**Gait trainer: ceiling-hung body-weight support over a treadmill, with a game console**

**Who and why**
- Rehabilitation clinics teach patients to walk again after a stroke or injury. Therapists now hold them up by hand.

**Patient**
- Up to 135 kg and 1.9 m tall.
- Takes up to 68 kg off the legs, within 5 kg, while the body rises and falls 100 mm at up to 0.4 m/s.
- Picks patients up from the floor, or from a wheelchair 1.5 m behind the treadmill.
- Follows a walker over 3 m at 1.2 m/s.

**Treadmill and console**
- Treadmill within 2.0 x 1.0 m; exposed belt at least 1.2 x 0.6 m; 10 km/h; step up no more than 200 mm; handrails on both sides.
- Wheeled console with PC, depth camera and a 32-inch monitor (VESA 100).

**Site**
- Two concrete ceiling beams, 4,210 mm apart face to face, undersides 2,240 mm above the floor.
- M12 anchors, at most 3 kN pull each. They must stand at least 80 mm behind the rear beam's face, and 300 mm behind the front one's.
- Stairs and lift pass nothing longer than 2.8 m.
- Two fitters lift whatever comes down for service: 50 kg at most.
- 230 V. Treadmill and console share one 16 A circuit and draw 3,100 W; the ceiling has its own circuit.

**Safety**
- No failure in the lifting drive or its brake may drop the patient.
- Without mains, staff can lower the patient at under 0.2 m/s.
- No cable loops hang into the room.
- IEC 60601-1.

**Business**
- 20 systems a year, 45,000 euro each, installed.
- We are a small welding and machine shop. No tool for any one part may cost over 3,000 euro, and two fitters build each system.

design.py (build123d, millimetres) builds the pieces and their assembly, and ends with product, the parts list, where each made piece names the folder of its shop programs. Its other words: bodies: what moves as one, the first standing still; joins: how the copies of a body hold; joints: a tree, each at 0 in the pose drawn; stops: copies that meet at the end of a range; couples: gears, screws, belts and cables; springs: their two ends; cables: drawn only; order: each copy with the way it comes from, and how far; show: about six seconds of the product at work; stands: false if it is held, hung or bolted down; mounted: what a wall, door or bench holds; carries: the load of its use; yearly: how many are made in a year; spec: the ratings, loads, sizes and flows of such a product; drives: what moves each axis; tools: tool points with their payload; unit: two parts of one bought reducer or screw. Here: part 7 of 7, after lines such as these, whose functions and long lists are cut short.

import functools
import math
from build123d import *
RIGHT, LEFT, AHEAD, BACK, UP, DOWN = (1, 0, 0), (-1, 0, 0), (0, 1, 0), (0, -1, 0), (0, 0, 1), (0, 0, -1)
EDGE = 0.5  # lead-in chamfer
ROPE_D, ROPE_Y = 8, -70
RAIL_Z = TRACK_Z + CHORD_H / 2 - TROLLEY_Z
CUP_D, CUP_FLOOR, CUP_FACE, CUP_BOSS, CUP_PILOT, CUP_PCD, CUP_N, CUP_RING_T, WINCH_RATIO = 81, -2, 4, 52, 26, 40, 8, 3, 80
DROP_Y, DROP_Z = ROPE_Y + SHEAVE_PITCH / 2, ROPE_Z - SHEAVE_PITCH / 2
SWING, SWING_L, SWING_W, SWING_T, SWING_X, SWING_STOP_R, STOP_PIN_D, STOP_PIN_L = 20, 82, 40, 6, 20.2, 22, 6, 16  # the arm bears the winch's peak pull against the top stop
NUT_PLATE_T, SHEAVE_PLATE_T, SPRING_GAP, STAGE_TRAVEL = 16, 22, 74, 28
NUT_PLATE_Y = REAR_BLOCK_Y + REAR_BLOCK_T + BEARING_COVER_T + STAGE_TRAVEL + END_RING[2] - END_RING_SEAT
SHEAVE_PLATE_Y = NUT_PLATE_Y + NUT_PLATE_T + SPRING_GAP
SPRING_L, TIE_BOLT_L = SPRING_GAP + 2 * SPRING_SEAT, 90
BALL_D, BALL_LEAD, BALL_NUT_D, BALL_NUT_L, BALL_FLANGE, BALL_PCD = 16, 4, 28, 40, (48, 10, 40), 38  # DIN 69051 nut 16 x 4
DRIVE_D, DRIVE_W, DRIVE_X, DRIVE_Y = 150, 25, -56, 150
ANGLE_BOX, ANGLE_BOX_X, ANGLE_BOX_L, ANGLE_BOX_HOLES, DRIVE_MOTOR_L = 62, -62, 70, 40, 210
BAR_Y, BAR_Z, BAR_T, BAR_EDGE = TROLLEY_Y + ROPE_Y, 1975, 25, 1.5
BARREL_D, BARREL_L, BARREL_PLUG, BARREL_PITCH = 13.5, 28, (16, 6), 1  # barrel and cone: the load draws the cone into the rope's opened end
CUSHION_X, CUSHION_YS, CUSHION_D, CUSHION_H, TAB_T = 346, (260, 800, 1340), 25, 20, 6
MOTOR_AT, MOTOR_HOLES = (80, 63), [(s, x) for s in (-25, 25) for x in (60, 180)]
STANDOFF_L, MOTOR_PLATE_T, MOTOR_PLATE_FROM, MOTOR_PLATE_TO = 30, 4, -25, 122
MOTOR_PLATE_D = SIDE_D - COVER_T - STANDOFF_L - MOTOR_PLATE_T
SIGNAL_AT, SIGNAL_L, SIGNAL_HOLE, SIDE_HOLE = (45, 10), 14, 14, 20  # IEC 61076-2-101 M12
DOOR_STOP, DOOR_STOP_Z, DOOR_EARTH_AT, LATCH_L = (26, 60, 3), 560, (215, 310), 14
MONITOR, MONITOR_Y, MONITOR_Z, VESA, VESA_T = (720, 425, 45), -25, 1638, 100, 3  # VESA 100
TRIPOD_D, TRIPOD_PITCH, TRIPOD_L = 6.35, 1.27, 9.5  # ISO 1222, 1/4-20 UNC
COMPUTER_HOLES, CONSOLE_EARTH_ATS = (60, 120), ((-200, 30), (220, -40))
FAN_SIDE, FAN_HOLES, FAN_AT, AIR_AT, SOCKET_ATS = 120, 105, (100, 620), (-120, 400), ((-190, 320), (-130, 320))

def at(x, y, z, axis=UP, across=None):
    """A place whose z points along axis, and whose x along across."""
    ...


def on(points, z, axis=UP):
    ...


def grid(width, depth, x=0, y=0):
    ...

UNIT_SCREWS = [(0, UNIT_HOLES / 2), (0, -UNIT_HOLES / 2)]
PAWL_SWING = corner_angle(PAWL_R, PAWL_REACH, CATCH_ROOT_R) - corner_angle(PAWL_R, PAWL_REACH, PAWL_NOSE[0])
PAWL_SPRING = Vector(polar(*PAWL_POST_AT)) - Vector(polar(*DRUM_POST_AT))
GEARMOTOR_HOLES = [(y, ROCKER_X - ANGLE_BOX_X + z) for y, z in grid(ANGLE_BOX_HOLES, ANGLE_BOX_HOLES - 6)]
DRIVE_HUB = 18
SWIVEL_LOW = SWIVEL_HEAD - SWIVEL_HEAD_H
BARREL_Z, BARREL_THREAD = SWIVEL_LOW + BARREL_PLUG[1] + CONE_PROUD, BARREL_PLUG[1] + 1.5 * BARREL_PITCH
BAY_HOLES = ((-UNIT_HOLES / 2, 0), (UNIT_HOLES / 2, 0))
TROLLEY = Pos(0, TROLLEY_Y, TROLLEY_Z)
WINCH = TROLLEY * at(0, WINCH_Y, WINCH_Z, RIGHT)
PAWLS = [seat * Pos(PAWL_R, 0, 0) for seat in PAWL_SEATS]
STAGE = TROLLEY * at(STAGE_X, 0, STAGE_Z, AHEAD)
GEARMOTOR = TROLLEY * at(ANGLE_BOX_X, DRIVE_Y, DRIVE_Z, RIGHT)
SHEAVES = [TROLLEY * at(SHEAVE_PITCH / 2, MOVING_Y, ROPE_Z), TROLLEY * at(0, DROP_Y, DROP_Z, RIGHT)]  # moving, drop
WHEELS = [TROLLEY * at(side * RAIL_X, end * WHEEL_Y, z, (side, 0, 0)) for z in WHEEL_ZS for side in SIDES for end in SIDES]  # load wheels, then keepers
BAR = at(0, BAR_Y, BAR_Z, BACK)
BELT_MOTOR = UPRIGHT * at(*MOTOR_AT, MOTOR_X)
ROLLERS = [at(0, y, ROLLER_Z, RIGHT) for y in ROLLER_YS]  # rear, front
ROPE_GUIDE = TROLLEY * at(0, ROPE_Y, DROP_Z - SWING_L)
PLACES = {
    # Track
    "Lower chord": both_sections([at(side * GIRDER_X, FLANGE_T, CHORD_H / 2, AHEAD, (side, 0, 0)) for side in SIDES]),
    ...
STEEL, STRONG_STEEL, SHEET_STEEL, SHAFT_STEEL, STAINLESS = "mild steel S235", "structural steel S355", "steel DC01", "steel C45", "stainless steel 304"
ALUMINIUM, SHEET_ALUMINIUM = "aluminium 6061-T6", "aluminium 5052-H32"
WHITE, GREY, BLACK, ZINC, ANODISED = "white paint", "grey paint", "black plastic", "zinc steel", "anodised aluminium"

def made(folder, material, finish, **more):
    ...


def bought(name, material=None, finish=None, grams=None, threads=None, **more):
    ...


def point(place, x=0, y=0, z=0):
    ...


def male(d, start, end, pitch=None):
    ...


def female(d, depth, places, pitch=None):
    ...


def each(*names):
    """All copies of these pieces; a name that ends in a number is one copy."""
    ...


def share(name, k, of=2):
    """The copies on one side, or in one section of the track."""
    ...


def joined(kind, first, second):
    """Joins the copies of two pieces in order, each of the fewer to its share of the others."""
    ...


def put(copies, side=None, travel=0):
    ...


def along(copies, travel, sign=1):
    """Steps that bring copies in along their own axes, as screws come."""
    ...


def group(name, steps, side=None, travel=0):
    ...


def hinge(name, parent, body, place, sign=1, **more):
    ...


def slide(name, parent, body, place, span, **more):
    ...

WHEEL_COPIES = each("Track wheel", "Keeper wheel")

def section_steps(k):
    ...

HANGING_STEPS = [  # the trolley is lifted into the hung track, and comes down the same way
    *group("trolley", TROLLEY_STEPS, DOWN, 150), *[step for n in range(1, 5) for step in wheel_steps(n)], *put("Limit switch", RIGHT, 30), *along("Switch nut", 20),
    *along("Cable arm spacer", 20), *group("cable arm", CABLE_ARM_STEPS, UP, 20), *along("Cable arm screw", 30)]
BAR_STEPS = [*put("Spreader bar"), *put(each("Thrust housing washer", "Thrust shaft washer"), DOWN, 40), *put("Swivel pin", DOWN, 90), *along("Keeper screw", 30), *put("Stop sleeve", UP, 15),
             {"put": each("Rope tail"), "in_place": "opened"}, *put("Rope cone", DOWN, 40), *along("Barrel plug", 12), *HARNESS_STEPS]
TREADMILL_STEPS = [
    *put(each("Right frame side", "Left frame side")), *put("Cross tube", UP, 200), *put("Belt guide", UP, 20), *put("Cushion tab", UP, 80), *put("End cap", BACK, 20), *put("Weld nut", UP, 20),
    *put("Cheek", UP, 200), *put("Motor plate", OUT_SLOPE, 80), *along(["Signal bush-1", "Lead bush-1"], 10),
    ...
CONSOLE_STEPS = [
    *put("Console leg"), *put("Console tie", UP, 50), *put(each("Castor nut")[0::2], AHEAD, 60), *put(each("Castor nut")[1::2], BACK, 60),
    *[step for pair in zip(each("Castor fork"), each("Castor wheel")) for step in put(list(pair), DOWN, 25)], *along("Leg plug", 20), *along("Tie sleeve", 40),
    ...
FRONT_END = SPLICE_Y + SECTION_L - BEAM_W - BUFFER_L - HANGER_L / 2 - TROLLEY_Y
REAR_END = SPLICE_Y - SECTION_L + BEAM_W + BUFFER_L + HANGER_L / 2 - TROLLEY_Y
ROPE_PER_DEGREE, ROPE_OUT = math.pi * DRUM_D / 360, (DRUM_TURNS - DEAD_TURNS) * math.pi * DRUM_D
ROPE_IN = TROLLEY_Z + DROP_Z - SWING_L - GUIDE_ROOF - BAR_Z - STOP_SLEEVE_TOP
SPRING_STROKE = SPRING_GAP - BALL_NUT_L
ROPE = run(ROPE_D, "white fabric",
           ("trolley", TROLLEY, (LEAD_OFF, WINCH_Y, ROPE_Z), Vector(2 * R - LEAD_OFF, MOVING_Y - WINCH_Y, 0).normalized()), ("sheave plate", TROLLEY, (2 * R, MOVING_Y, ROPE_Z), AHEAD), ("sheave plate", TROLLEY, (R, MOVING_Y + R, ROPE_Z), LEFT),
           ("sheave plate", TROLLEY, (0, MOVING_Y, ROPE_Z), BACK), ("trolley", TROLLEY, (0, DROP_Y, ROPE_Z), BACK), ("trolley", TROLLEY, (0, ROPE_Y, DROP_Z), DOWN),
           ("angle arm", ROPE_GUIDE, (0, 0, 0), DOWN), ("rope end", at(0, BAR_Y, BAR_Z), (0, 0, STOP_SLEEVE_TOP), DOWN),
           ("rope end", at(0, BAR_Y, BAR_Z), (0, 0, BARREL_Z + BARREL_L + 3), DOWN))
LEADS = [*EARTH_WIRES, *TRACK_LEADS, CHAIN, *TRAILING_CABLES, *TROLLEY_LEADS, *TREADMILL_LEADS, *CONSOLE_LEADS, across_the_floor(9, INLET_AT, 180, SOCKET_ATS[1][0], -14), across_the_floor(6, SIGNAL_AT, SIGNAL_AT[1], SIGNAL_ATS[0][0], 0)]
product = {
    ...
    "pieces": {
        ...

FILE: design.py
        "Travel motor": bought("servo gearmotor 48 V 400 W with encoder, 24 V brake and right-angle planetary gearbox 15 to 1, 17.5 N m", "aluminium", "black paint", 3100, female(5, 10, [at(x, -ANGLE_BOX / 2, z, BACK) for x, z in GEARMOTOR_HOLES])),
        "Travel motor shaft": bought("servo gearmotor 48 V 400 W with encoder, 24 V brake and right-angle planetary gearbox 15 to 1, 17.5 N m", "steel", "bright steel", 55, female(5, 12.5, [at(0, 0, DRIVE_X - ANGLE_BOX_X + DRIVE_HUB - EDGE)])),
        "Travel motor screw": bought("ISO4762 M5x14"),
        "Drive wheel": bought("drive wheel 150 x 25 with a bonded elastomer tyre, keyed bore 14", "aluminium", "aluminium", 430),
        "Drive tyre": bought("drive wheel 150 x 25 with a bonded elastomer tyre, keyed bore 14", "rubber", "black rubber", 108),
        "Drive wheel washer": bought("penny washer 5.3 x 20 x 1.5", "steel", "zinc steel", 3.4),
        "Drive wheel screw": bought("ISO7380 M5x12"),
        "Rocker spring": made("rocker_spring", "spring steel", "blackened steel"),
        "Spring washer": bought("large washer ISO 7093 M8", "steel", "zinc steel", 6),
        "Preload screw": bought("ISO4762 M8x120"),
        "Preload nut": bought("ISO4035 M8"),
        "Converter": bought("DC converter 48 V to 24 V, 75 W", "aluminium", "aluminium", 130, female(4, 10, on(UNIT_SCREWS, 0, DOWN))),
        "Braking resistor": bought("aluminium-clad braking resistor 5 ohm, 200 W", "aluminium", "brass", 130, female(4, 10, on(UNIT_SCREWS, 0, DOWN))),
        "Battery": bought("NiMH back-up battery 24 V, 0.7 Ah, with trickle charger and fuse", "ABS", "black plastic", 330, female(4, 10, on(UNIT_SCREWS, 0, DOWN))),
        "Brake contactor": bought("contactor 25 A with three break poles and a mirror contact, 24 V 2 W coil with suppressor", "PA6-GF30 V0", "grey plastic", 210, female(4, 10, on(UNIT_SCREWS, 0, DOWN))),
        "Lowering resistor": bought("aluminium-clad braking resistor 3 x 1 ohm in star, 200 W", "aluminium", "brass", 130, female(4, 10, on(UNIT_SCREWS, 0, DOWN))),
        "Receiver": bought("safety radio receiver 24 V 1 W, with two stop contacts and a 2 A function relay", "PA6-GF30 V0", "grey plastic", 80, female(4, 10, on(UNIT_SCREWS, 0, DOWN))),
        "Unit screw": bought("ISO4762 M4x16"),
        "Tray post": made("tray_post", ALUMINIUM, "aluminium"),
        "Tray post screw": bought("ISO4762 M5x16"),
        "Electronics tray": made("electronics_tray", SHEET_ALUMINIUM, "aluminium"),
        "Electronics tray screw": bought("ISO7380 M5x10"),
        "Servo drive": bought("servo drive 48 V, 20 A, 60 A peak, with brake output, braking chopper, limit switch inputs and two-channel safe torque off", "aluminium", "black paint", 280, female(4, 10, on(UNIT_SCREWS, 0, DOWN))),
        "Terminal box": bought("terminal box 48 V 63 A with fuses for the drives and the converter", "PA6-GF30 V0", "grey plastic", 90, female(4, 10, on(UNIT_SCREWS, 0, DOWN))),
        "Servo drive screw": bought("ISO7380 M4x8"),
        "Board standoff": bought("STANDOFF M3x8"),
        "Controller board": made("controller_board", "FR4", "green"),
        "Board screw": bought("ISO4762 M3x6"),
        "Swivel pin": made("swivel_pin", STAINLESS, "stainless steel", threads=female(BARREL_PLUG[0], BARREL_THREAD, [at(0, 0, SWIVEL_LOW, DOWN)], BARREL_PITCH)),
        "Rope tail": bought("plain end of the 8 mm rope, opened over its cone", "rope", "white fabric", 1.5, flexible=True),
        "Rope cone": made("rope_cone", STAINLESS, "stainless steel"),
        "Barrel plug": bought("socket screw plug M16 x 1 x 6", "stainless steel", "stainless steel", 8, male(BARREL_PLUG[0], 0, -BARREL_PLUG[1], BARREL_PITCH)),
        "Stop sleeve": made("stop_sleeve", STEEL, WHITE),
        "Thrust shaft washer": bought("axial needle bearing with washers 12 x 26 x 4, 9 kN", "bearing steel 100Cr6", "ground steel", 5),
        "Thrust housing washer": bought("axial needle bearing with washers 12 x 26 x 4, 9 kN", "bearing steel 100Cr6", "ground steel", 5),
        "Spreader bar": made("spreader_bar", ALUMINIUM, WHITE),
        "Keeper screw": bought("ISO7380 M4x25", finish="blackened steel"),
        "Riser strap": made("riser_strap", "fabric", "black fabric"),
        "Torso belt": made("torso_belt", "fabric", "grey fabric"),
        "Belt tongue": made("belt_tongue", "fabric", "grey fabric"),
        "Waist strap": made("waist_strap", "fabric", "black fabric"),
        "Chest pad": made("chest_pad", "felt", "dark grey felt"),
        "Buckle": bought("side-release buckle for 75 mm webbing, with ladder adjusters", "acetal", "black plastic", 45),
        "Leg strap": made("leg_strap", "fabric", "light grey fabric"),
        "Leg tab": made("leg_tab", "fabric", "light grey fabric"),
        "Leg buckle": bought("quick-release harness buckle for 38 mm webbing, with ladder adjuster, 9 kN", "aluminium", "black paint", 65),
        "Leg pad": made("leg_pad", "felt", "dark grey felt"),
        "Leg liner": made("leg_liner", "felt", "dark grey felt"),
        "Right frame side": made("right_frame_side", STEEL, WHITE),
        "Left frame side": made("left_frame_side", STEEL, WHITE),
        "Cross tube": made("cross_tube", STEEL, WHITE),
        "End cap": made("end_cap", STEEL, WHITE),
        "Cheek": made("cheek", STEEL, WHITE),
        "Cushion tab": made("cushion_tab", STEEL, WHITE),
        "Belt guide": made("belt_guide", STEEL, WHITE),
        "Motor plate": made("motor_plate", STEEL, WHITE),
        "Foot": bought("levelling foot 40, M10 x 30, 5 kN", "steel", "black plastic", 55, male(10, 11, 42)),
        "Weld nut": bought("hexagon weld nut DIN 929 M10", "mild steel", "grey steel", 10, female(10, 8, [at(0, 0, 8)])),
        "Foot nut": bought("ISO4035 M10"),
        "Cushion": bought("rubber buffer mount 25 x 20 M6, stud and tapped hole", "rubber", "black rubber", 26, male(6, 0, -10) + female(6, 8, [at(0, 0, CUSHION_H)])),
        "Deck": made("deck", "plywood", "dark brown paint"),
        "Deck face": made("deck_face", "phenolic laminate", "black plastic"),
        "Deck screw": bought("ISO10642 M6x30"),
        "Roller": made("roller", STEEL, ZINC),
        "Roller bearing inner ring": bought("sealed self-aligning ball bearing 2205-2RS, 25 x 52 x 18", "bearing steel", "ground steel", 60),
        "Roller bearing outer ring": bought("sealed self-aligning ball bearing 2205-2RS, 25 x 52 x 18", "bearing steel", "ground steel", 100),
        "Rear shaft": made("rear_shaft", SHAFT_STEEL, "blackened steel"),
        "Nip washer": made("nip_washer", SHEET_STEEL, ZINC),
        "Nip guard": made("nip_guard", STEEL, WHITE),
        "Rear spacer": made("rear_spacer", STEEL, ZINC),
        "Adjuster": bought("ISO7380 M8x90", finish="blackened steel"),
        "Front shaft": made("front_shaft", SHAFT_STEEL, "blackened steel"),
        "Front spacer": made("front_spacer", STEEL, ZINC),
        "Shaft screw": bought("ISO4762 M12x30"),
        "Roller pulley": made("roller_pulley", ALUMINIUM, "aluminium"),
        "Running belt": bought("endless treadmill belt, PVC, 670 x 3380", "rubber", "black rubber", 5550),
        "Belt motor": bought("permanent-magnet treadmill motor 180 V DC, 2.2 kW, 4000 rpm, with optical speed sensor", "steel", "dark blue paint", 12500, female(8, 14, [at(MOTOR_PLATE_D - MOTOR_AT[0], s, x, RIGHT) for s, x in MOTOR_HOLES])),
        "Belt motor shaft": bought("permanent-magnet treadmill motor 180 V DC, 2.2 kW, 4000 rpm, with optical speed sensor", "steel", "bright steel", 160),
        "Flywheel": made("flywheel", SHAFT_STEEL, "blackened steel"),
        "Flywheel screw": bought("ISO4026 M6x10"),
        "Belt motor washer": bought("ISO7089 M8"),
        "Belt motor bolt": bought("ISO4762 M8x16"),
        "Ribbed belt": bought("multi-ribbed belt 6 PJ 635", "rubber", "black rubber", 30),
        "Motor controller": bought("treadmill motor controller 230 V to 180 V DC, 15 A, with braking, stop relay and 12 V output", "aluminium", "aluminium", 1100, female(4, 10, on(BAY_HOLES, 0, DOWN))),
        "Mains filter": bought("medical mains filter 250 V 16 A with earth stud", "steel", "tin", 260, female(4, 10, on(BAY_HOLES, 0, DOWN))),
        "Bay screw": bought("ISO4762 M4x12"),
        "Signal bush": bought("nylon cable bush for a 14 mm hole", "PA6", "black plastic", 0.5),
        "Lead bush": bought("nylon cable bush for a 20 mm hole", "PA6", "black plastic", 1.2),
        "Standoff": bought("hexagon standoff M4 x 30, male and female", "steel", "zinc steel", 9, male(4, 0, -6) + female(4, 10, [at(0, 0, STANDOFF_L)])),
        "Hood": made("hood", SHEET_STEEL, WHITE),
        "Front cover": made("front_cover", SHEET_STEEL, WHITE),
        "Cover screw": bought("ISO7380 M4x8"),
        "Mains inlet": bought("IEC appliance inlet C20 with two-pole switch, fuses and terminal boot, 250 V 16 A", "PA6-GF30 V0", "black plastic", 45),
        "Earth terminal": bought("crimp ring terminal M4, 1.5-2.5 mm2", "copper", "tin", 1),
        "Earth screw": bought("ISO7380 M4x6"),
        "Earth stud": bought("STUD M4x10"),
        "Earth nut": bought("ISO10511 M4"),
        "Signal socket": bought("keyed M12 panel socket, 12 poles, 30 V 1.5 A", "brass", "nickel", 14, male(12, 0, -SIGNAL_L, 1)),
        "Socket nut": bought("ISO4035 M12x1"),
        "Inlet screw": bought("ISO7380 M3x8"),
        "Inlet nut": bought("ISO4032 M3"),
        "Right skirt": made("right_skirt", SHEET_STEEL, WHITE),
        "Left skirt": made("left_skirt", SHEET_STEEL, WHITE),
        "Rear cover": made("rear_cover", SHEET_STEEL, WHITE),
        "Skirt screw": bought("ISO7380 M4x6"),
        "Floor pan": made("floor_pan", SHEET_ALUMINIUM, "aluminium"),
        "Floor pan screw": bought("ISO7380 M4x6"),
        "Footboard": made("footboard", STRONG_STEEL, WHITE),
        "Footboard screw": bought("ISO7380 M4x10"),
        "Upright core": made("upright_core", STEEL, WHITE),
        "Core sleeve": bought("steel spacer sleeve 14 x 9 x 37", "steel", "zinc steel", 26),
        "Panel spacer": bought("steel spacer sleeve 14 x 9 x 4", "steel", "zinc steel", 3),
        "Arm core": made("arm_core", STEEL, WHITE),
        "Tip plate": made("tip_plate", STEEL, WHITE),
        "Rail lug": made("rail_lug", STEEL, WHITE),
        "Core bolt": bought("ISO4762 M8x50"),
        "Core pin": bought("slotted spring pin ISO 8752 12 x 50", "spring steel", "blackened steel", 28),
        "Inner panel": made("inner_panel", "ABS", "white plastic"),
        "Rear loop": made("rear_loop", STEEL, GREY),
        "Front loop": made("front_loop", STEEL, GREY),
        "Rail post": made("rail_post", STEEL, ZINC),
        "Loop screw": bought("ISO7380 M6x35", finish="blackened steel"),
        "Rail post screw": bought("ISO4762 M8x20"),
        "Right shell": made("right_shell", "ABS", "white plastic"),
        "Left shell": made("left_shell", "ABS", "white plastic"),
        "Right corner": made("right_corner", "PA12", WHITE),
        "Left corner": made("left_corner", "PA12", WHITE),
        "Corner screw": bought("TAPPING 4.2x19"),
        "Cross panel": made("cross_panel", SHEET_STEEL, WHITE),
        "Cross panel end": made("cross_panel_end", STEEL, WHITE),
        "Cross panel bolt": bought("ISO4762 M8x55"),
        "Cross panel lid": made("cross_panel_lid", SHEET_STEEL, WHITE),
        "Lid nut": bought("CLINCH M4"),
        "Lid screw": bought("ISO7380 M4x6"),
        "Screen pod": made("screen_pod", "PA12", WHITE),
        "Pod screw": bought("TAPPING 4.2x13"),
        "Touch screen": bought("open-frame touch panel computer 12 inch, 12 V 1.5 A", "glass", "black glass", 800),
        "Stop button": bought("latching mushroom stop button 22 mm with two break contacts", "PA6", "red plastic", 56, male(22, 0, -14, 1.5)),

        "Lowering button": bought("guarded push button 22 mm, hold to run, 2 NO", "PA6", "blue plastic", 35, male(22, 0, -14, 1.5)),
        "Ring nut": bought("fixing ring M22 x 1.5", "PA6", "grey plastic", 2, female(22, 6, [at(0, 0, 6)], 1.5)),
        "Console leg": made("console_leg", STEEL, WHITE),
        "Console tie": made("console_tie", STEEL, WHITE),
        "Castor fork": bought("swivel castor 75 x 25 with brake, M12 stem, 60 kg", "zinc steel", "zinc steel", 225, male(12, 0, 20)),
        "Castor wheel": bought("swivel castor 75 x 25 with brake, M12 stem, 60 kg", "rubber", "dark grey rubber", 101),
        "Castor nut": bought("ISO7040 M12"),
        "Leg plug": bought("tube plug 60 x 60", "LDPE", "white plastic", 15),
        "Tie sleeve": bought("steel spacer sleeve 14 x 9 x 38", "steel", "zinc steel", 27),
        "Plinth": made("plinth", "ABS", "white plastic"),
        "Cabinet": made("cabinet", SHEET_STEEL, WHITE),
        "Cabinet floor": made("cabinet_floor", STEEL, WHITE),
        "Cabinet roof": made("cabinet_roof", STEEL, WHITE),
        "Floor bolt": bought("ISO4762 M8x60"),
        "Floor nut": bought("ISO7040 M8"),
        "Transformer": bought("potted toroidal isolating transformer 230 V, 500 VA, with thermal cut-out", "steel and copper", "black plastic", 5200, female(8, 25, [at(0, 0, 0, DOWN)])),
        "Transformer screw": bought("ISO4762 M8x20"),
        "Computer": bought("small tower PC 230 V 250 W with serial bus card", "steel", "black paint", 5000, female(4, 10, on(grid(*COMPUTER_HOLES), 0, DOWN))),
        "Computer screw": bought("ISO4762 M4x10"),
        "Fan": bought("fan 120 x 25, 12 V 2 W", "PBT-GF30 V0", "black plastic", 120, female(4, 25, on(grid(FAN_HOLES, FAN_HOLES), 0, DOWN))),
        "Fan screw": bought("ISO7380 M4x12"),
        "Mains outlet": bought("IEC appliance outlet C19 with terminal boot, 250 V 16 A", "PA6-GF30 V0", "black plastic", 45),
        "Door": made("door", SHEET_STEEL, WHITE),
        "Door stop": made("door_stop", STEEL, WHITE),
        "Hinge pin leaf": bought("weld-on hinge 12 x 50", "mild steel", "grey steel", 34),
        "Hinge socket leaf": bought("weld-on hinge 12 x 50", "mild steel", "grey steel", 27),
        "Latch": bought("quarter-turn cabinet latch with wing handle, 22 mm", "PA6-GF30", "black plastic", 40, male(22, 0, -LATCH_L, 1.5)),
        "Latch cam": bought("quarter-turn cabinet latch with wing handle, 22 mm", "steel", "zinc steel", 22),
        "Lamp": bought("signal lamp 22 mm, green LED, 12 V", "PC", "green plastic", 20, male(22, 0, -14, 1.5)),
        "Power button": bought("push button 22 mm, 1 NO", "PA6", "black plastic", 25, male(22, 0, -14, 1.5)),
        "Cabinet cap": made("cabinet_cap", "ABS", "white plastic"),
        "Pedestal": made("pedestal", SHEET_STEEL, WHITE),
        "Pedestal screw": bought("ISO7380 M6x12"),
        "Desk": made("desk", "MDF", WHITE),
        "Desk screw": bought("TAPPING 4.2x13"),
        "Column foot": made("column_foot", STEEL, WHITE),
        "Column screw": bought("ISO4762 M6x16"),
        "Column": made("column", SHEET_STEEL, WHITE),
        "Column back": made("column_back", SHEET_STEEL, WHITE),
        "Mast": made("mast", STEEL, WHITE),
        "Monitor arm": made("monitor_arm", STEEL, WHITE),
        "Monitor plate": made("monitor_plate", STEEL, WHITE),
        "Camera shelf": made("camera_shelf", STEEL, WHITE),
        "Short bush": bought("nylon cable bush for a 14 mm hole, short", "PA6", "black plastic", 0.4),
        "Keyboard bush": bought("split nylon cable bush for a 20 mm hole", "PA6", "black plastic", 0.7),
        "Console bush": bought("split nylon cable bush for a 30 mm hole", "PA6", "black plastic", 1.7),
        "Monitor": bought("LCD monitor 32 inch, 230 V 60 W, VESA 100", "ABS", "black plastic", 4200, female(4, 10, on(grid(VESA, VESA), 0, DOWN))),
        "Monitor screw": bought("ISO4762 M4x10"),
        "Depth camera": bought("time-of-flight depth camera, USB 3, 12 V", "ABS", "black plastic", 970, female(TRIPOD_D, 10, [at(0, 0, 0, DOWN)], TRIPOD_PITCH)),
        "Camera screw": bought("socket cap screw 1/4-20 x 3/8", "steel", "blackened steel", 5, male(TRIPOD_D, 0, -TRIPOD_L, TRIPOD_PITCH)),
        "Keyboard": bought("USB keyboard", "ABS", "black plastic", 550),
        "Mouse": bought("cordless mouse", "ABS", "grey plastic", 90),
        "Handset": bought("safety radio handset with belt clip, latching stop button and hold-to-run key", "ABS", "black plastic", 95),
    },
    "bodies": {
        "frame": [],
        "trolley": each("Base plate", "Hanger", "Hanger screw", "Wheel bearing inner ring", "Wheel spacer", "Axle washer", "Wheel axle", "Limit switch", "Switch nut", "Cable arm",
            "Cable arm spacer", "Cable arm screw", "Chain end-1", "Chain end screw-1", "Chain end screw-2", "Cable clip-1", "Cable clip screw-1", "Cable clip nut-1", "Base plate bush",
            "Housing bracket", "Housing bracket screw", "Housing", "Name plate", "Housing screw", "Gear housing",
            "Hub bearing outer ring", "Circular spline", "Spline screw", "Motor flange", "Motor flange screw", "Winch motor", "Winch motor screw", "Keeper rod", "Keeper roller", "End plate", "Catch ring", "Catch ring screw",
            "End bearing outer ring", "Height sensor", "Winch screw", "Locating pin", "Rope guard", "Rope guard screw", "Fork cheek", "Fork screw", "Sheave bearing inner ring-2", "Sheave spacer",
            "Load pin", "Load pin screw", "Circlip-2", "Stop pin", "Arm bush", "Sensor bracket", "Sensor bracket screw", "Angle sensor", "Rear block", "Block screw",
            "Stage rail", "Stage rail screw", "Fixed bearing outer ring", "Bearing cover", "Bearing cover screw", "Stage motor", "Stage motor screw", "Pivot block",
            "Pivot block screw", "Rocker", "Rocker tube", "Rocker pin", "Rocker pin screw", "Travel motor", "Travel motor screw", "Rocker spring", "Spring washer", "Preload screw", "Preload nut",
            "Converter", "Braking resistor", "Battery", "Brake contactor", "Lowering resistor", "Receiver", "Unit screw",
            "Tray post", "Tray post screw", "Electronics tray", "Electronics tray screw", "Servo drive", "Terminal box", "Servo drive screw",
            "Board standoff", "Controller board", "Board screw"),
        **{f"wheel {n}": [wheel, f"Wheel bearing outer ring-{n}"] for n, wheel in enumerate(WHEEL_COPIES, 1)},
        "drum": each("Hub bearing inner ring", "Drum", "Wound rope", "Rope clamp screw", "Pawl pin", "Drum post", "Pawl spring", "Flexspline", "Clamp ring", "Flexspline screw",
            "End bearing inner ring", "Height sensor shaft"),
        **{f"pawl {n}": [f"Pawl-{n}", f"Pawl post-{n}"] for n in (1, 2)},
        "winch rotor": each("Wave generator", "Generator screw", "Winch motor shaft"),
        "moving sheave": each("Sheave-1", "Sheave bearing outer ring-1"),
        "drop sheave": each("Sheave-2", "Sheave bearing outer ring-2"),
        "sheave plate": each("Sheave bearing inner ring-1", "Circlip-1", "Sheave plate", "Tie bolt", "Sheave shelf", "Sheave carriage", "Sheave carriage screw",
            "Rope pin", "Shelf screw", "Sheave post", "Post washer", "Post screw", "Read head", "Read head screw"),
        "angle arm": each("Circlip-3", "Angle arm", "Rope guide", "Top switch", "Top switch nut", "Arm pivot", "Angle magnet"),
        "stage screw": each("Fixed bearing inner ring", "Ball screw", "Screw lock nut", "Stop washer", "Stop washer screw", "Coupling", "Coupling screw", "Stage motor shaft"),
        "nut plate": each("Ball nut", "Ball nut screw", "Nut plate", "End ring", "Nut arm", "Nut arm screw", "Nut carriage", "Nut carriage screw", "Stage spring", "Spring scale", "Scale screw"),
        "drive wheel": each("Travel motor shaft", "Drive wheel", "Drive tyre", "Drive wheel washer", "Drive wheel screw"),
        "rope end": each("Swivel pin", "Rope tail", "Rope cone", "Barrel plug", "Stop sleeve", "Thrust shaft washer"),
        "bar": each("Thrust housing washer", "Spreader bar", "Keeper screw", "Riser strap", "Torso belt", "Belt tongue", "Waist strap", "Chest pad", "Buckle",
            "Leg strap", "Leg tab", "Leg buckle", "Leg pad", "Leg liner"),
        "rear roller": each("Roller-1", "Roller bearing outer ring-1", "Roller bearing outer ring-2"),
        "front roller": each("Roller-2", "Roller bearing outer ring-3", "Roller bearing outer ring-4", "Roller pulley"),
        "belt motor": each("Belt motor shaft", "Flywheel", "Flywheel screw"),
    },
    "joins": [
        # MIG welds: the track's sections, the rocker, the treadmill's frame and cores, the loop rails and the console
        *[join for chord in ("Lower chord", "Upper chord") for web in ("Diagonal", "Girder post", "Splice flange", "End flange") for join in joined("weld", chord, web)],
        *[join for k in range(2) for chord in share("Upper chord", k) for join in joined("weld", [chord], share("Tie", k))],
        *joined("weld", "Splice flange", each("Girder post")[::2]), *joined("weld", "Lower chord", "Splice lug"), *joined("weld", "Tray", "Tray hanger"), *joined("weld", "Tray", "Limit flag"), *joined("weld", "End beam", "Lower chord"),
        *joined("weld", "End beam", each("Wall arm", "Rear arm")), *joined("weld", each("Wall arm", "Rear arm"), "Wall post"), *joined("weld", "Supply plate", share("Upper chord", 1)),
        *joined("weld", "End flange", each("Girder post")[1::2]), *joined("weld", "End flange", "Post tie"), *joined("weld", "Wall post", "Post tie"),
        *[join for piece in (each("End flange"), each("Post tie")[::2]) for join in joined("weld", each("Wall arm", "Rear arm"), piece)],
        *[join for frame in ("Right frame side", "Left frame side") for join in joined("weld", frame, "Cross tube")],
        *[join for piece in ("End cap", "Cheek", "Cushion tab") for join in joined("weld", each("Right frame side", "Left frame side"), piece)],
        *joined("weld", "Cross tube-1", "Belt guide"), *joined("weld", each("Right frame side", "Left frame side"), "Weld nut"),
        *joined("weld", "Rocker", "Rocker tube"), *joined("weld", "Motor plate", "Cheek"), *joined("weld", "Cross panel", "Cross panel end"),
        *[join for piece in ("Upright core", "Tip plate", "Rail lug") for join in joined("weld", "Arm core", piece)], *joined("weld", "Rear loop", "Front loop"),
        *[join for leg in each("Console leg") for join in joined("weld", leg, "Console tie")], *joined("weld", "Cabinet", each("Cabinet floor", "Cabinet roof", "Hinge pin leaf", "Door stop")),
        *joined("weld", "Door", "Hinge socket leaf"), *joined("weld", "Column", each("Column foot", "Column back", "Mast")), *joined("weld", "Mast", each("Monitor arm", "Camera shelf")),
        *joined("weld", "Monitor arm", "Monitor plate"),
        # Bearings, bushes, pins and plugs
        *joined("press", WHEEL_COPIES, "Wheel bearing outer ring"), *joined("press", "Sheave", "Sheave bearing outer ring"), *joined("press", "Roller", "Roller bearing outer ring"),
        *joined("press", "Gear housing", "Hub bearing outer ring"),
        *joined("press", "Drum", each("Hub bearing inner ring", "End bearing inner ring", "Pawl pin", "Drum post")), *joined("press", "Pawl", "Pawl post"), *joined("glue", "Drum", "Height sensor shaft"),
        *joined("press", "Rear block", "Fixed bearing outer ring"), *joined("press", "Nut plate", "End ring"), *joined("press", "Base plate", "Locating pin"),
        *joined("press", each("Gear housing", "End plate", "Rear block"), "Locating pin"),
        *joined("press", "Sheave shelf", "Rope pin"), *joined("press", "Fork cheek", "Stop pin"), *joined("press", "Fork cheek", "Arm bush"),
        *joined("press", "Angle arm", each("Rope guide", "Arm pivot")), *joined("glue", "Arm pivot-2", "Angle magnet"),
        *joined("glue", "Swivel pin", "Stop sleeve"), *joined("glue", "Roller-2", "Roller pulley"),  # retaining compound
        *joined("press", "Electronics tray", "Board standoff"), *joined("press", "Cross panel lid", "Lid nut"), *joined("press", each("Front cover", "Door", "Hood"), "Earth stud"),
        *joined("press", "Motor plate", "Signal bush"),
        *joined("press", each("Base plate", "Cabinet roof", "Mast"), each("Base plate bush", "Console bush")),  # the cable bushes snap in, and their barbs are left out
        *joined("press", each("Cross panel", "Column"), each("Short bush", "Keyboard bush")), *joined("press", "Lead bush", ["Cheek-1", "Cross panel end-1"]),
        *joined("press", share("Splice flange", 0), "Splice pin"), *joined("press", share("Splice flange", 1)[::-1], "Splice pin"),
        *joined("press", "Cheek", "Core pin"), *joined("press", "Upright core", "Core pin"), *joined("press", "Front shaft", share("Roller bearing inner ring", 1)),
        *joined("press", "Beam plug", "End beam"), *joined("press", "Arm plug", each("Wall arm", "Rear arm")), *joined("press", "Leg plug", each("Console leg") * 2),
        *joined("glue", "Inner panel", "Arm core"), *joined("glue", "Inner panel", "Upright core"), *joined("glue", "Inner panel", each("Right shell", "Left shell")),
        *joined("glue", "Screen pod", "Touch screen"), *joined("glue", "Deck", "Deck face"), *joined("glue", "Housing", "Name plate"),
        *joined("rests", each("Keyboard", "Mouse", "Handset"), "Desk"),
        # The harness: the risers hang in the bar's hooks, and are stitched through the pads to the belt; the waist strap is stitched on at the back only.
        # Straps and tabs are looped round their buckles' bars
        *joined("tie", "Riser strap", "Spreader bar"), *joined("sew", "Riser strap", "Chest pad"), *joined("sew", "Torso belt", each("Belt tongue", "Chest pad", "Waist strap", "Leg strap", "Leg tab")),
        *joined("sew", "Leg strap", "Leg pad"), *joined("sew", "Leg strap", "Leg liner"), *joined("tie", "Waist strap", "Buckle"),
        *joined("tie", "Leg strap", "Leg buckle"),
    ],
    # Screws in tapped holes of trolley, track and treadmill, and the two sensors' bushes, are set with medium threadlocker.
    # The two adjusters only pull the rear shaft against the belt's tension, about 1500 N each; they are not run tight.
    "joints": [
        slide("travel", "frame", "trolley", TROLLEY * Pos(0, 0, RAIL_Z), [REAR_END, FRONT_END]),
        *[hinge(f"wheel {n}", "trolley", f"wheel {n}", wheel) for n, wheel in enumerate(WHEELS, 1)],
        hinge("drive wheel", "trolley", "drive wheel", GEARMOTOR),
        hinge("winch", "trolley", "drum", WINCH, -1, range=[-ROPE_IN / ROPE_PER_DEGREE, ROPE_OUT / ROPE_PER_DEGREE]),
        hinge("winch rotor", "trolley", "winch rotor", WINCH, -1),
        *[hinge(f"pawl {n}", "drum", f"pawl {n}", pawl, range=[0, PAWL_SWING]) for n, pawl in enumerate(PAWLS, 1)],
        slide("stage", "trolley", "nut plate", STAGE * Pos(0, 0, NUT_PLATE_Y), [-STAGE_TRAVEL, STAGE_TRAVEL]),
        hinge("stage screw", "trolley", "stage screw", STAGE),
        slide("springs", "nut plate", "sheave plate", STAGE * Pos(0, 0, SHEAVE_PLATE_Y), [-SPRING_STROKE, 0], holds_by="load"),
        hinge("moving sheave", "sheave plate", "moving sheave", SHEAVES[0]),
        hinge("drop sheave", "trolley", "drop sheave", SHEAVES[1]),
        hinge("swing", "trolley", "angle arm", TROLLEY * at(0, ROPE_Y, DROP_Z, RIGHT), range=[-SWING, SWING], holds_by="load"),
        {"name": "rope", "type": "cord", "on": "angle arm", "moves": "rope end", "at": point(ROPE_GUIDE), "axis": list(DOWN), "range": [-ROPE_IN, ROPE_OUT]},
        hinge("swivel", "rope end", "bar", at(0, BAR_Y, BAR_Z)),
        hinge("belt", "frame", "front roller", ROLLERS[1]),
        hinge("rear roller", "frame", "rear roller", ROLLERS[0]),
        hinge("belt motor", "frame", "belt motor", BELT_MOTOR),
    ],
    "stops": [
        {"joint": "travel", "at": FRONT_END, "between": ["Hanger-1", "Buffer-1"]}, {"joint": "travel", "at": REAR_END, "between": ["Hanger-1", "Buffer-4"]},
        {"joint": "winch", "at": -ROPE_IN / ROPE_PER_DEGREE, "between": ["Stop sleeve-1", "Rope guide-1"]},
        *[{"joint": f"pawl {n}", "at": angle, "between": [f"Pawl-{n}", other]} for n in (1, 2) for angle, other in ((0, "Drum-1"), (PAWL_SWING, "Catch ring-1"))],
        {"joint": "springs", "at": 0, "between": ["Tie bolt-1", "Nut plate-1"]}, {"joint": "springs", "at": -SPRING_STROKE, "between": ["Sheave plate-1", "Ball nut-1"]},
        {"joint": "stage", "at": STAGE_TRAVEL, "between": ["Ball nut-1", "Stop washer-1"]}, {"joint": "stage", "at": -STAGE_TRAVEL, "between": ["End ring-1", "Bearing cover-1"]},
        {"joint": "swing", "at": SWING, "between": ["Angle arm-1", "Stop pin-1"]}, {"joint": "swing", "at": -SWING, "between": ["Angle arm-1", "Stop pin-2"]},
    ],
    # The lift ends where the stop sleeve meets the rope guide, whichever of winch and stage takes the rope in; under load the winch also takes in what stage and springs pay out.
    "couples": [
        {"follows": "drive wheel", "drive": "travel", "between": ["Drive tyre-1", "Tray-1"], "friction": True},
        *[{"follows": f"wheel {n}", "drive": "travel", "between": [f"Track wheel-{n}", f"Rail-{(n + 1) // 2}"], "friction": True} for n in range(1, 5)],
        {"follows": "winch rotor", "drive": "winch", "ratio": -WINCH_RATIO, "between": ["Wave generator-1", "Flexspline-1"], "unit": True},
        {"follows": "rope", "drive": "winch", "ratio": ROPE_PER_DEGREE, "drum": "Drum-1"},
        {"follows": "stage screw", "drive": "stage", "ratio": -360 / BALL_LEAD, "between": ["Ball screw-1", "Ball nut-1"], "unit": True},
        {"follows": "rear roller", "drive": "belt", "between": ["Roller-1", "Roller-2"], "belt": "Running belt-1"},
        {"follows": "belt motor", "drive": "belt", "between": ["Flywheel-1", "Roller pulley-1"], "belt": "Ribbed belt-1"},
    ],
    "springs": [
        *[{"copy": copy, "from": ["nut plate", point(place)], "to": ["sheave plate", point(place, z=SPRING_L)]} for copy, place in zip(each("Stage spring"), PLACES["Stage spring"])],
        *[{"copy": f"Pawl spring-{n}", "from": ["drum", point(place)], "to": [f"pawl {n}", point(place, PAWL_SPRING.length)]} for n, place in enumerate(PLACES["Pawl spring"], 1)],
    ],
    "drives": [
        {"joint": "travel", "by": ["Travel motor-1", "Travel motor shaft-1"], "rated": 230, "peak": 330, "speed": 1500, "brake": True},
        {"joint": "winch", "by": ["Winch motor-1", "Winch motor shaft-1"], "rated": 118, "peak": 300, "speed": 360, "brake": True},
        {"joint": "stage", "by": ["Stage motor-1", "Stage motor shaft-1"], "rated": 1790, "peak": 5300, "speed": 250, "brake": True},
        {"joint": "belt", "by": ["Belt motor-1", "Belt motor shaft-1"], "rated": 16.5, "peak": 33, "speed": 6200},
    ],
    "tools": [{"on": "Spreader bar-1", "at": point(BAR), "payload_kg": 135}],  # the stage unloads up to 68 kg of it; above that its springs close on the ball nut, and its brake holds 1.9 times the 135 kg
    "carries": [{"on": ["Spreader bar-1"], "newtons": 1350}, {"on": ["Deck-1"], "newtons": 1350}],
    # Supply rails
    #   230 V 16 A: console inlet, then the isolating transformer for PC and monitor, and the outlet for the treadmill's inlet, filter and motor controller
    #   180 V 15 A: motor controller to the belt motor; 12 V 2 A: motor controller to the touch screen; 12 V: PC to fan, lamp and camera
    #   48 V 52 A: power supply on the track, by two 10 mm2 cores in the energy chain to the terminal box; from there each servo drive (25, 15 and 15 A) and the converter has its own fuse and lead
    #   24 V 3 A: converter to board and sensors, and from drive to drive for the three brakes and the battery's charger; 24 V battery: receiver, and the winch's brake while lowering
    # Servo drives 1, 2 and 3 feed the winch, travel and stage motors, each by one cable for power, encoder and brake, and share the braking resistor.
    # The controller board reads load pin, height and angle sensors, read head, top switch and limit switches, and commands the drives over the serial bus.
    # Over the same bus it stops the belt once the rope leans by 10 degrees, before the pull overcomes the travel drive.
    # Top switch and limit switches are also wired through to the drives' own limit inputs, which block that direction whatever the board commands.
    # The stop buttons of treadmill, console and handset break two channels, one to 24 V and one to ground, so that a short between cores blows the fuse or leaves one channel working.
    # They hold the motor controller's relay and the board's two force-guided relays, which are read back, and one of which also needs the watchdog: the drives lose torque and all three brakes fall in.
    # Without mains, or after a stop, the contactor drops too, and lays the lowering resistor across the winch motor. Only then does its mirror contact let the handset's key or the console's
    # lowering button lift the winch's brake from the battery: 135 kg come down at 0.09 to 0.13 m/s, with 7 A and 170 W in the resistor.
    # The plugs, and the leads to the console's inlet and to the track's inlet and link socket, which run in the building's conduit, are left out
    "cables": [ROPE, *LEADS],
    "order": [
        *group("front section", section_steps(0)), *along("Rail pin", 20), *group("rear section", section_steps(1), BACK, 50),
        *along("Splice pin", 30), *along("Splice bolt", 45), *along("Splice nut", 25), *along("Splice lug bolt", 145), *along("Splice lug nut", 25), *put("Tray splice", UP, 60), *along("Tray screw", 12), *along("Chain end-2", 60), *along(share("Chain end screw", 1), 25),
        *along("Cable clip-2", 60), *along("Cable clip screw-2", 30), *along("Cable clip nut-2", 15),
        *along("Anchor sleeve", 30), *put("Anchor", DOWN, 320), *along("Anchor washer", 35), *along("Anchor nut", 35), *HANGING_STEPS,
        *group("housing", put("Housing") + put("Name plate", DOWN, 20), DOWN, 190), *along("Housing screw", 12), *group("bar", BAR_STEPS, DOWN, 50),
        *group("treadmill", TREADMILL_STEPS, BACK, 2000), *group("console", CONSOLE_STEPS, RIGHT, 1000),
    ],
    "show": [
        {"move": {"winch": 170, "springs": -20}, "seconds": 1},
        {"move": {"belt": -1800, "winch": 0, "stage": 24, "springs": -8, "swivel": 12}, "seconds": 1},
        {"move": {"belt": -3600, "stage": -24, "springs": -24, "swivel": -12}, "seconds": 1},
        {"move": {"travel": -1900, "stage": 0, "springs": -16, "swing": 10, "swivel": 0}, "seconds": 2},
        {"move": {"travel": 0, "springs": 0, "swing": 0}, "seconds": 2},
    ],
    "stands": False,
    # The track hangs by its four anchors under two ceiling beams; its posts stand against their sides and set it square, and bear nothing on them.
    # Treadmill and console only stand on the floor, on feet and braked castors
    "mounted": each("Anchor", "Foot", "Castor wheel"),
    # The watts are those of console and treadmill; the track's supply takes 2500 more from a circuit of its own.
    "spec": {"grams": 400000, "volts": 230, "watts": 3100, "mates": [["Monitor plate-1", "VESA 100"]]},
}
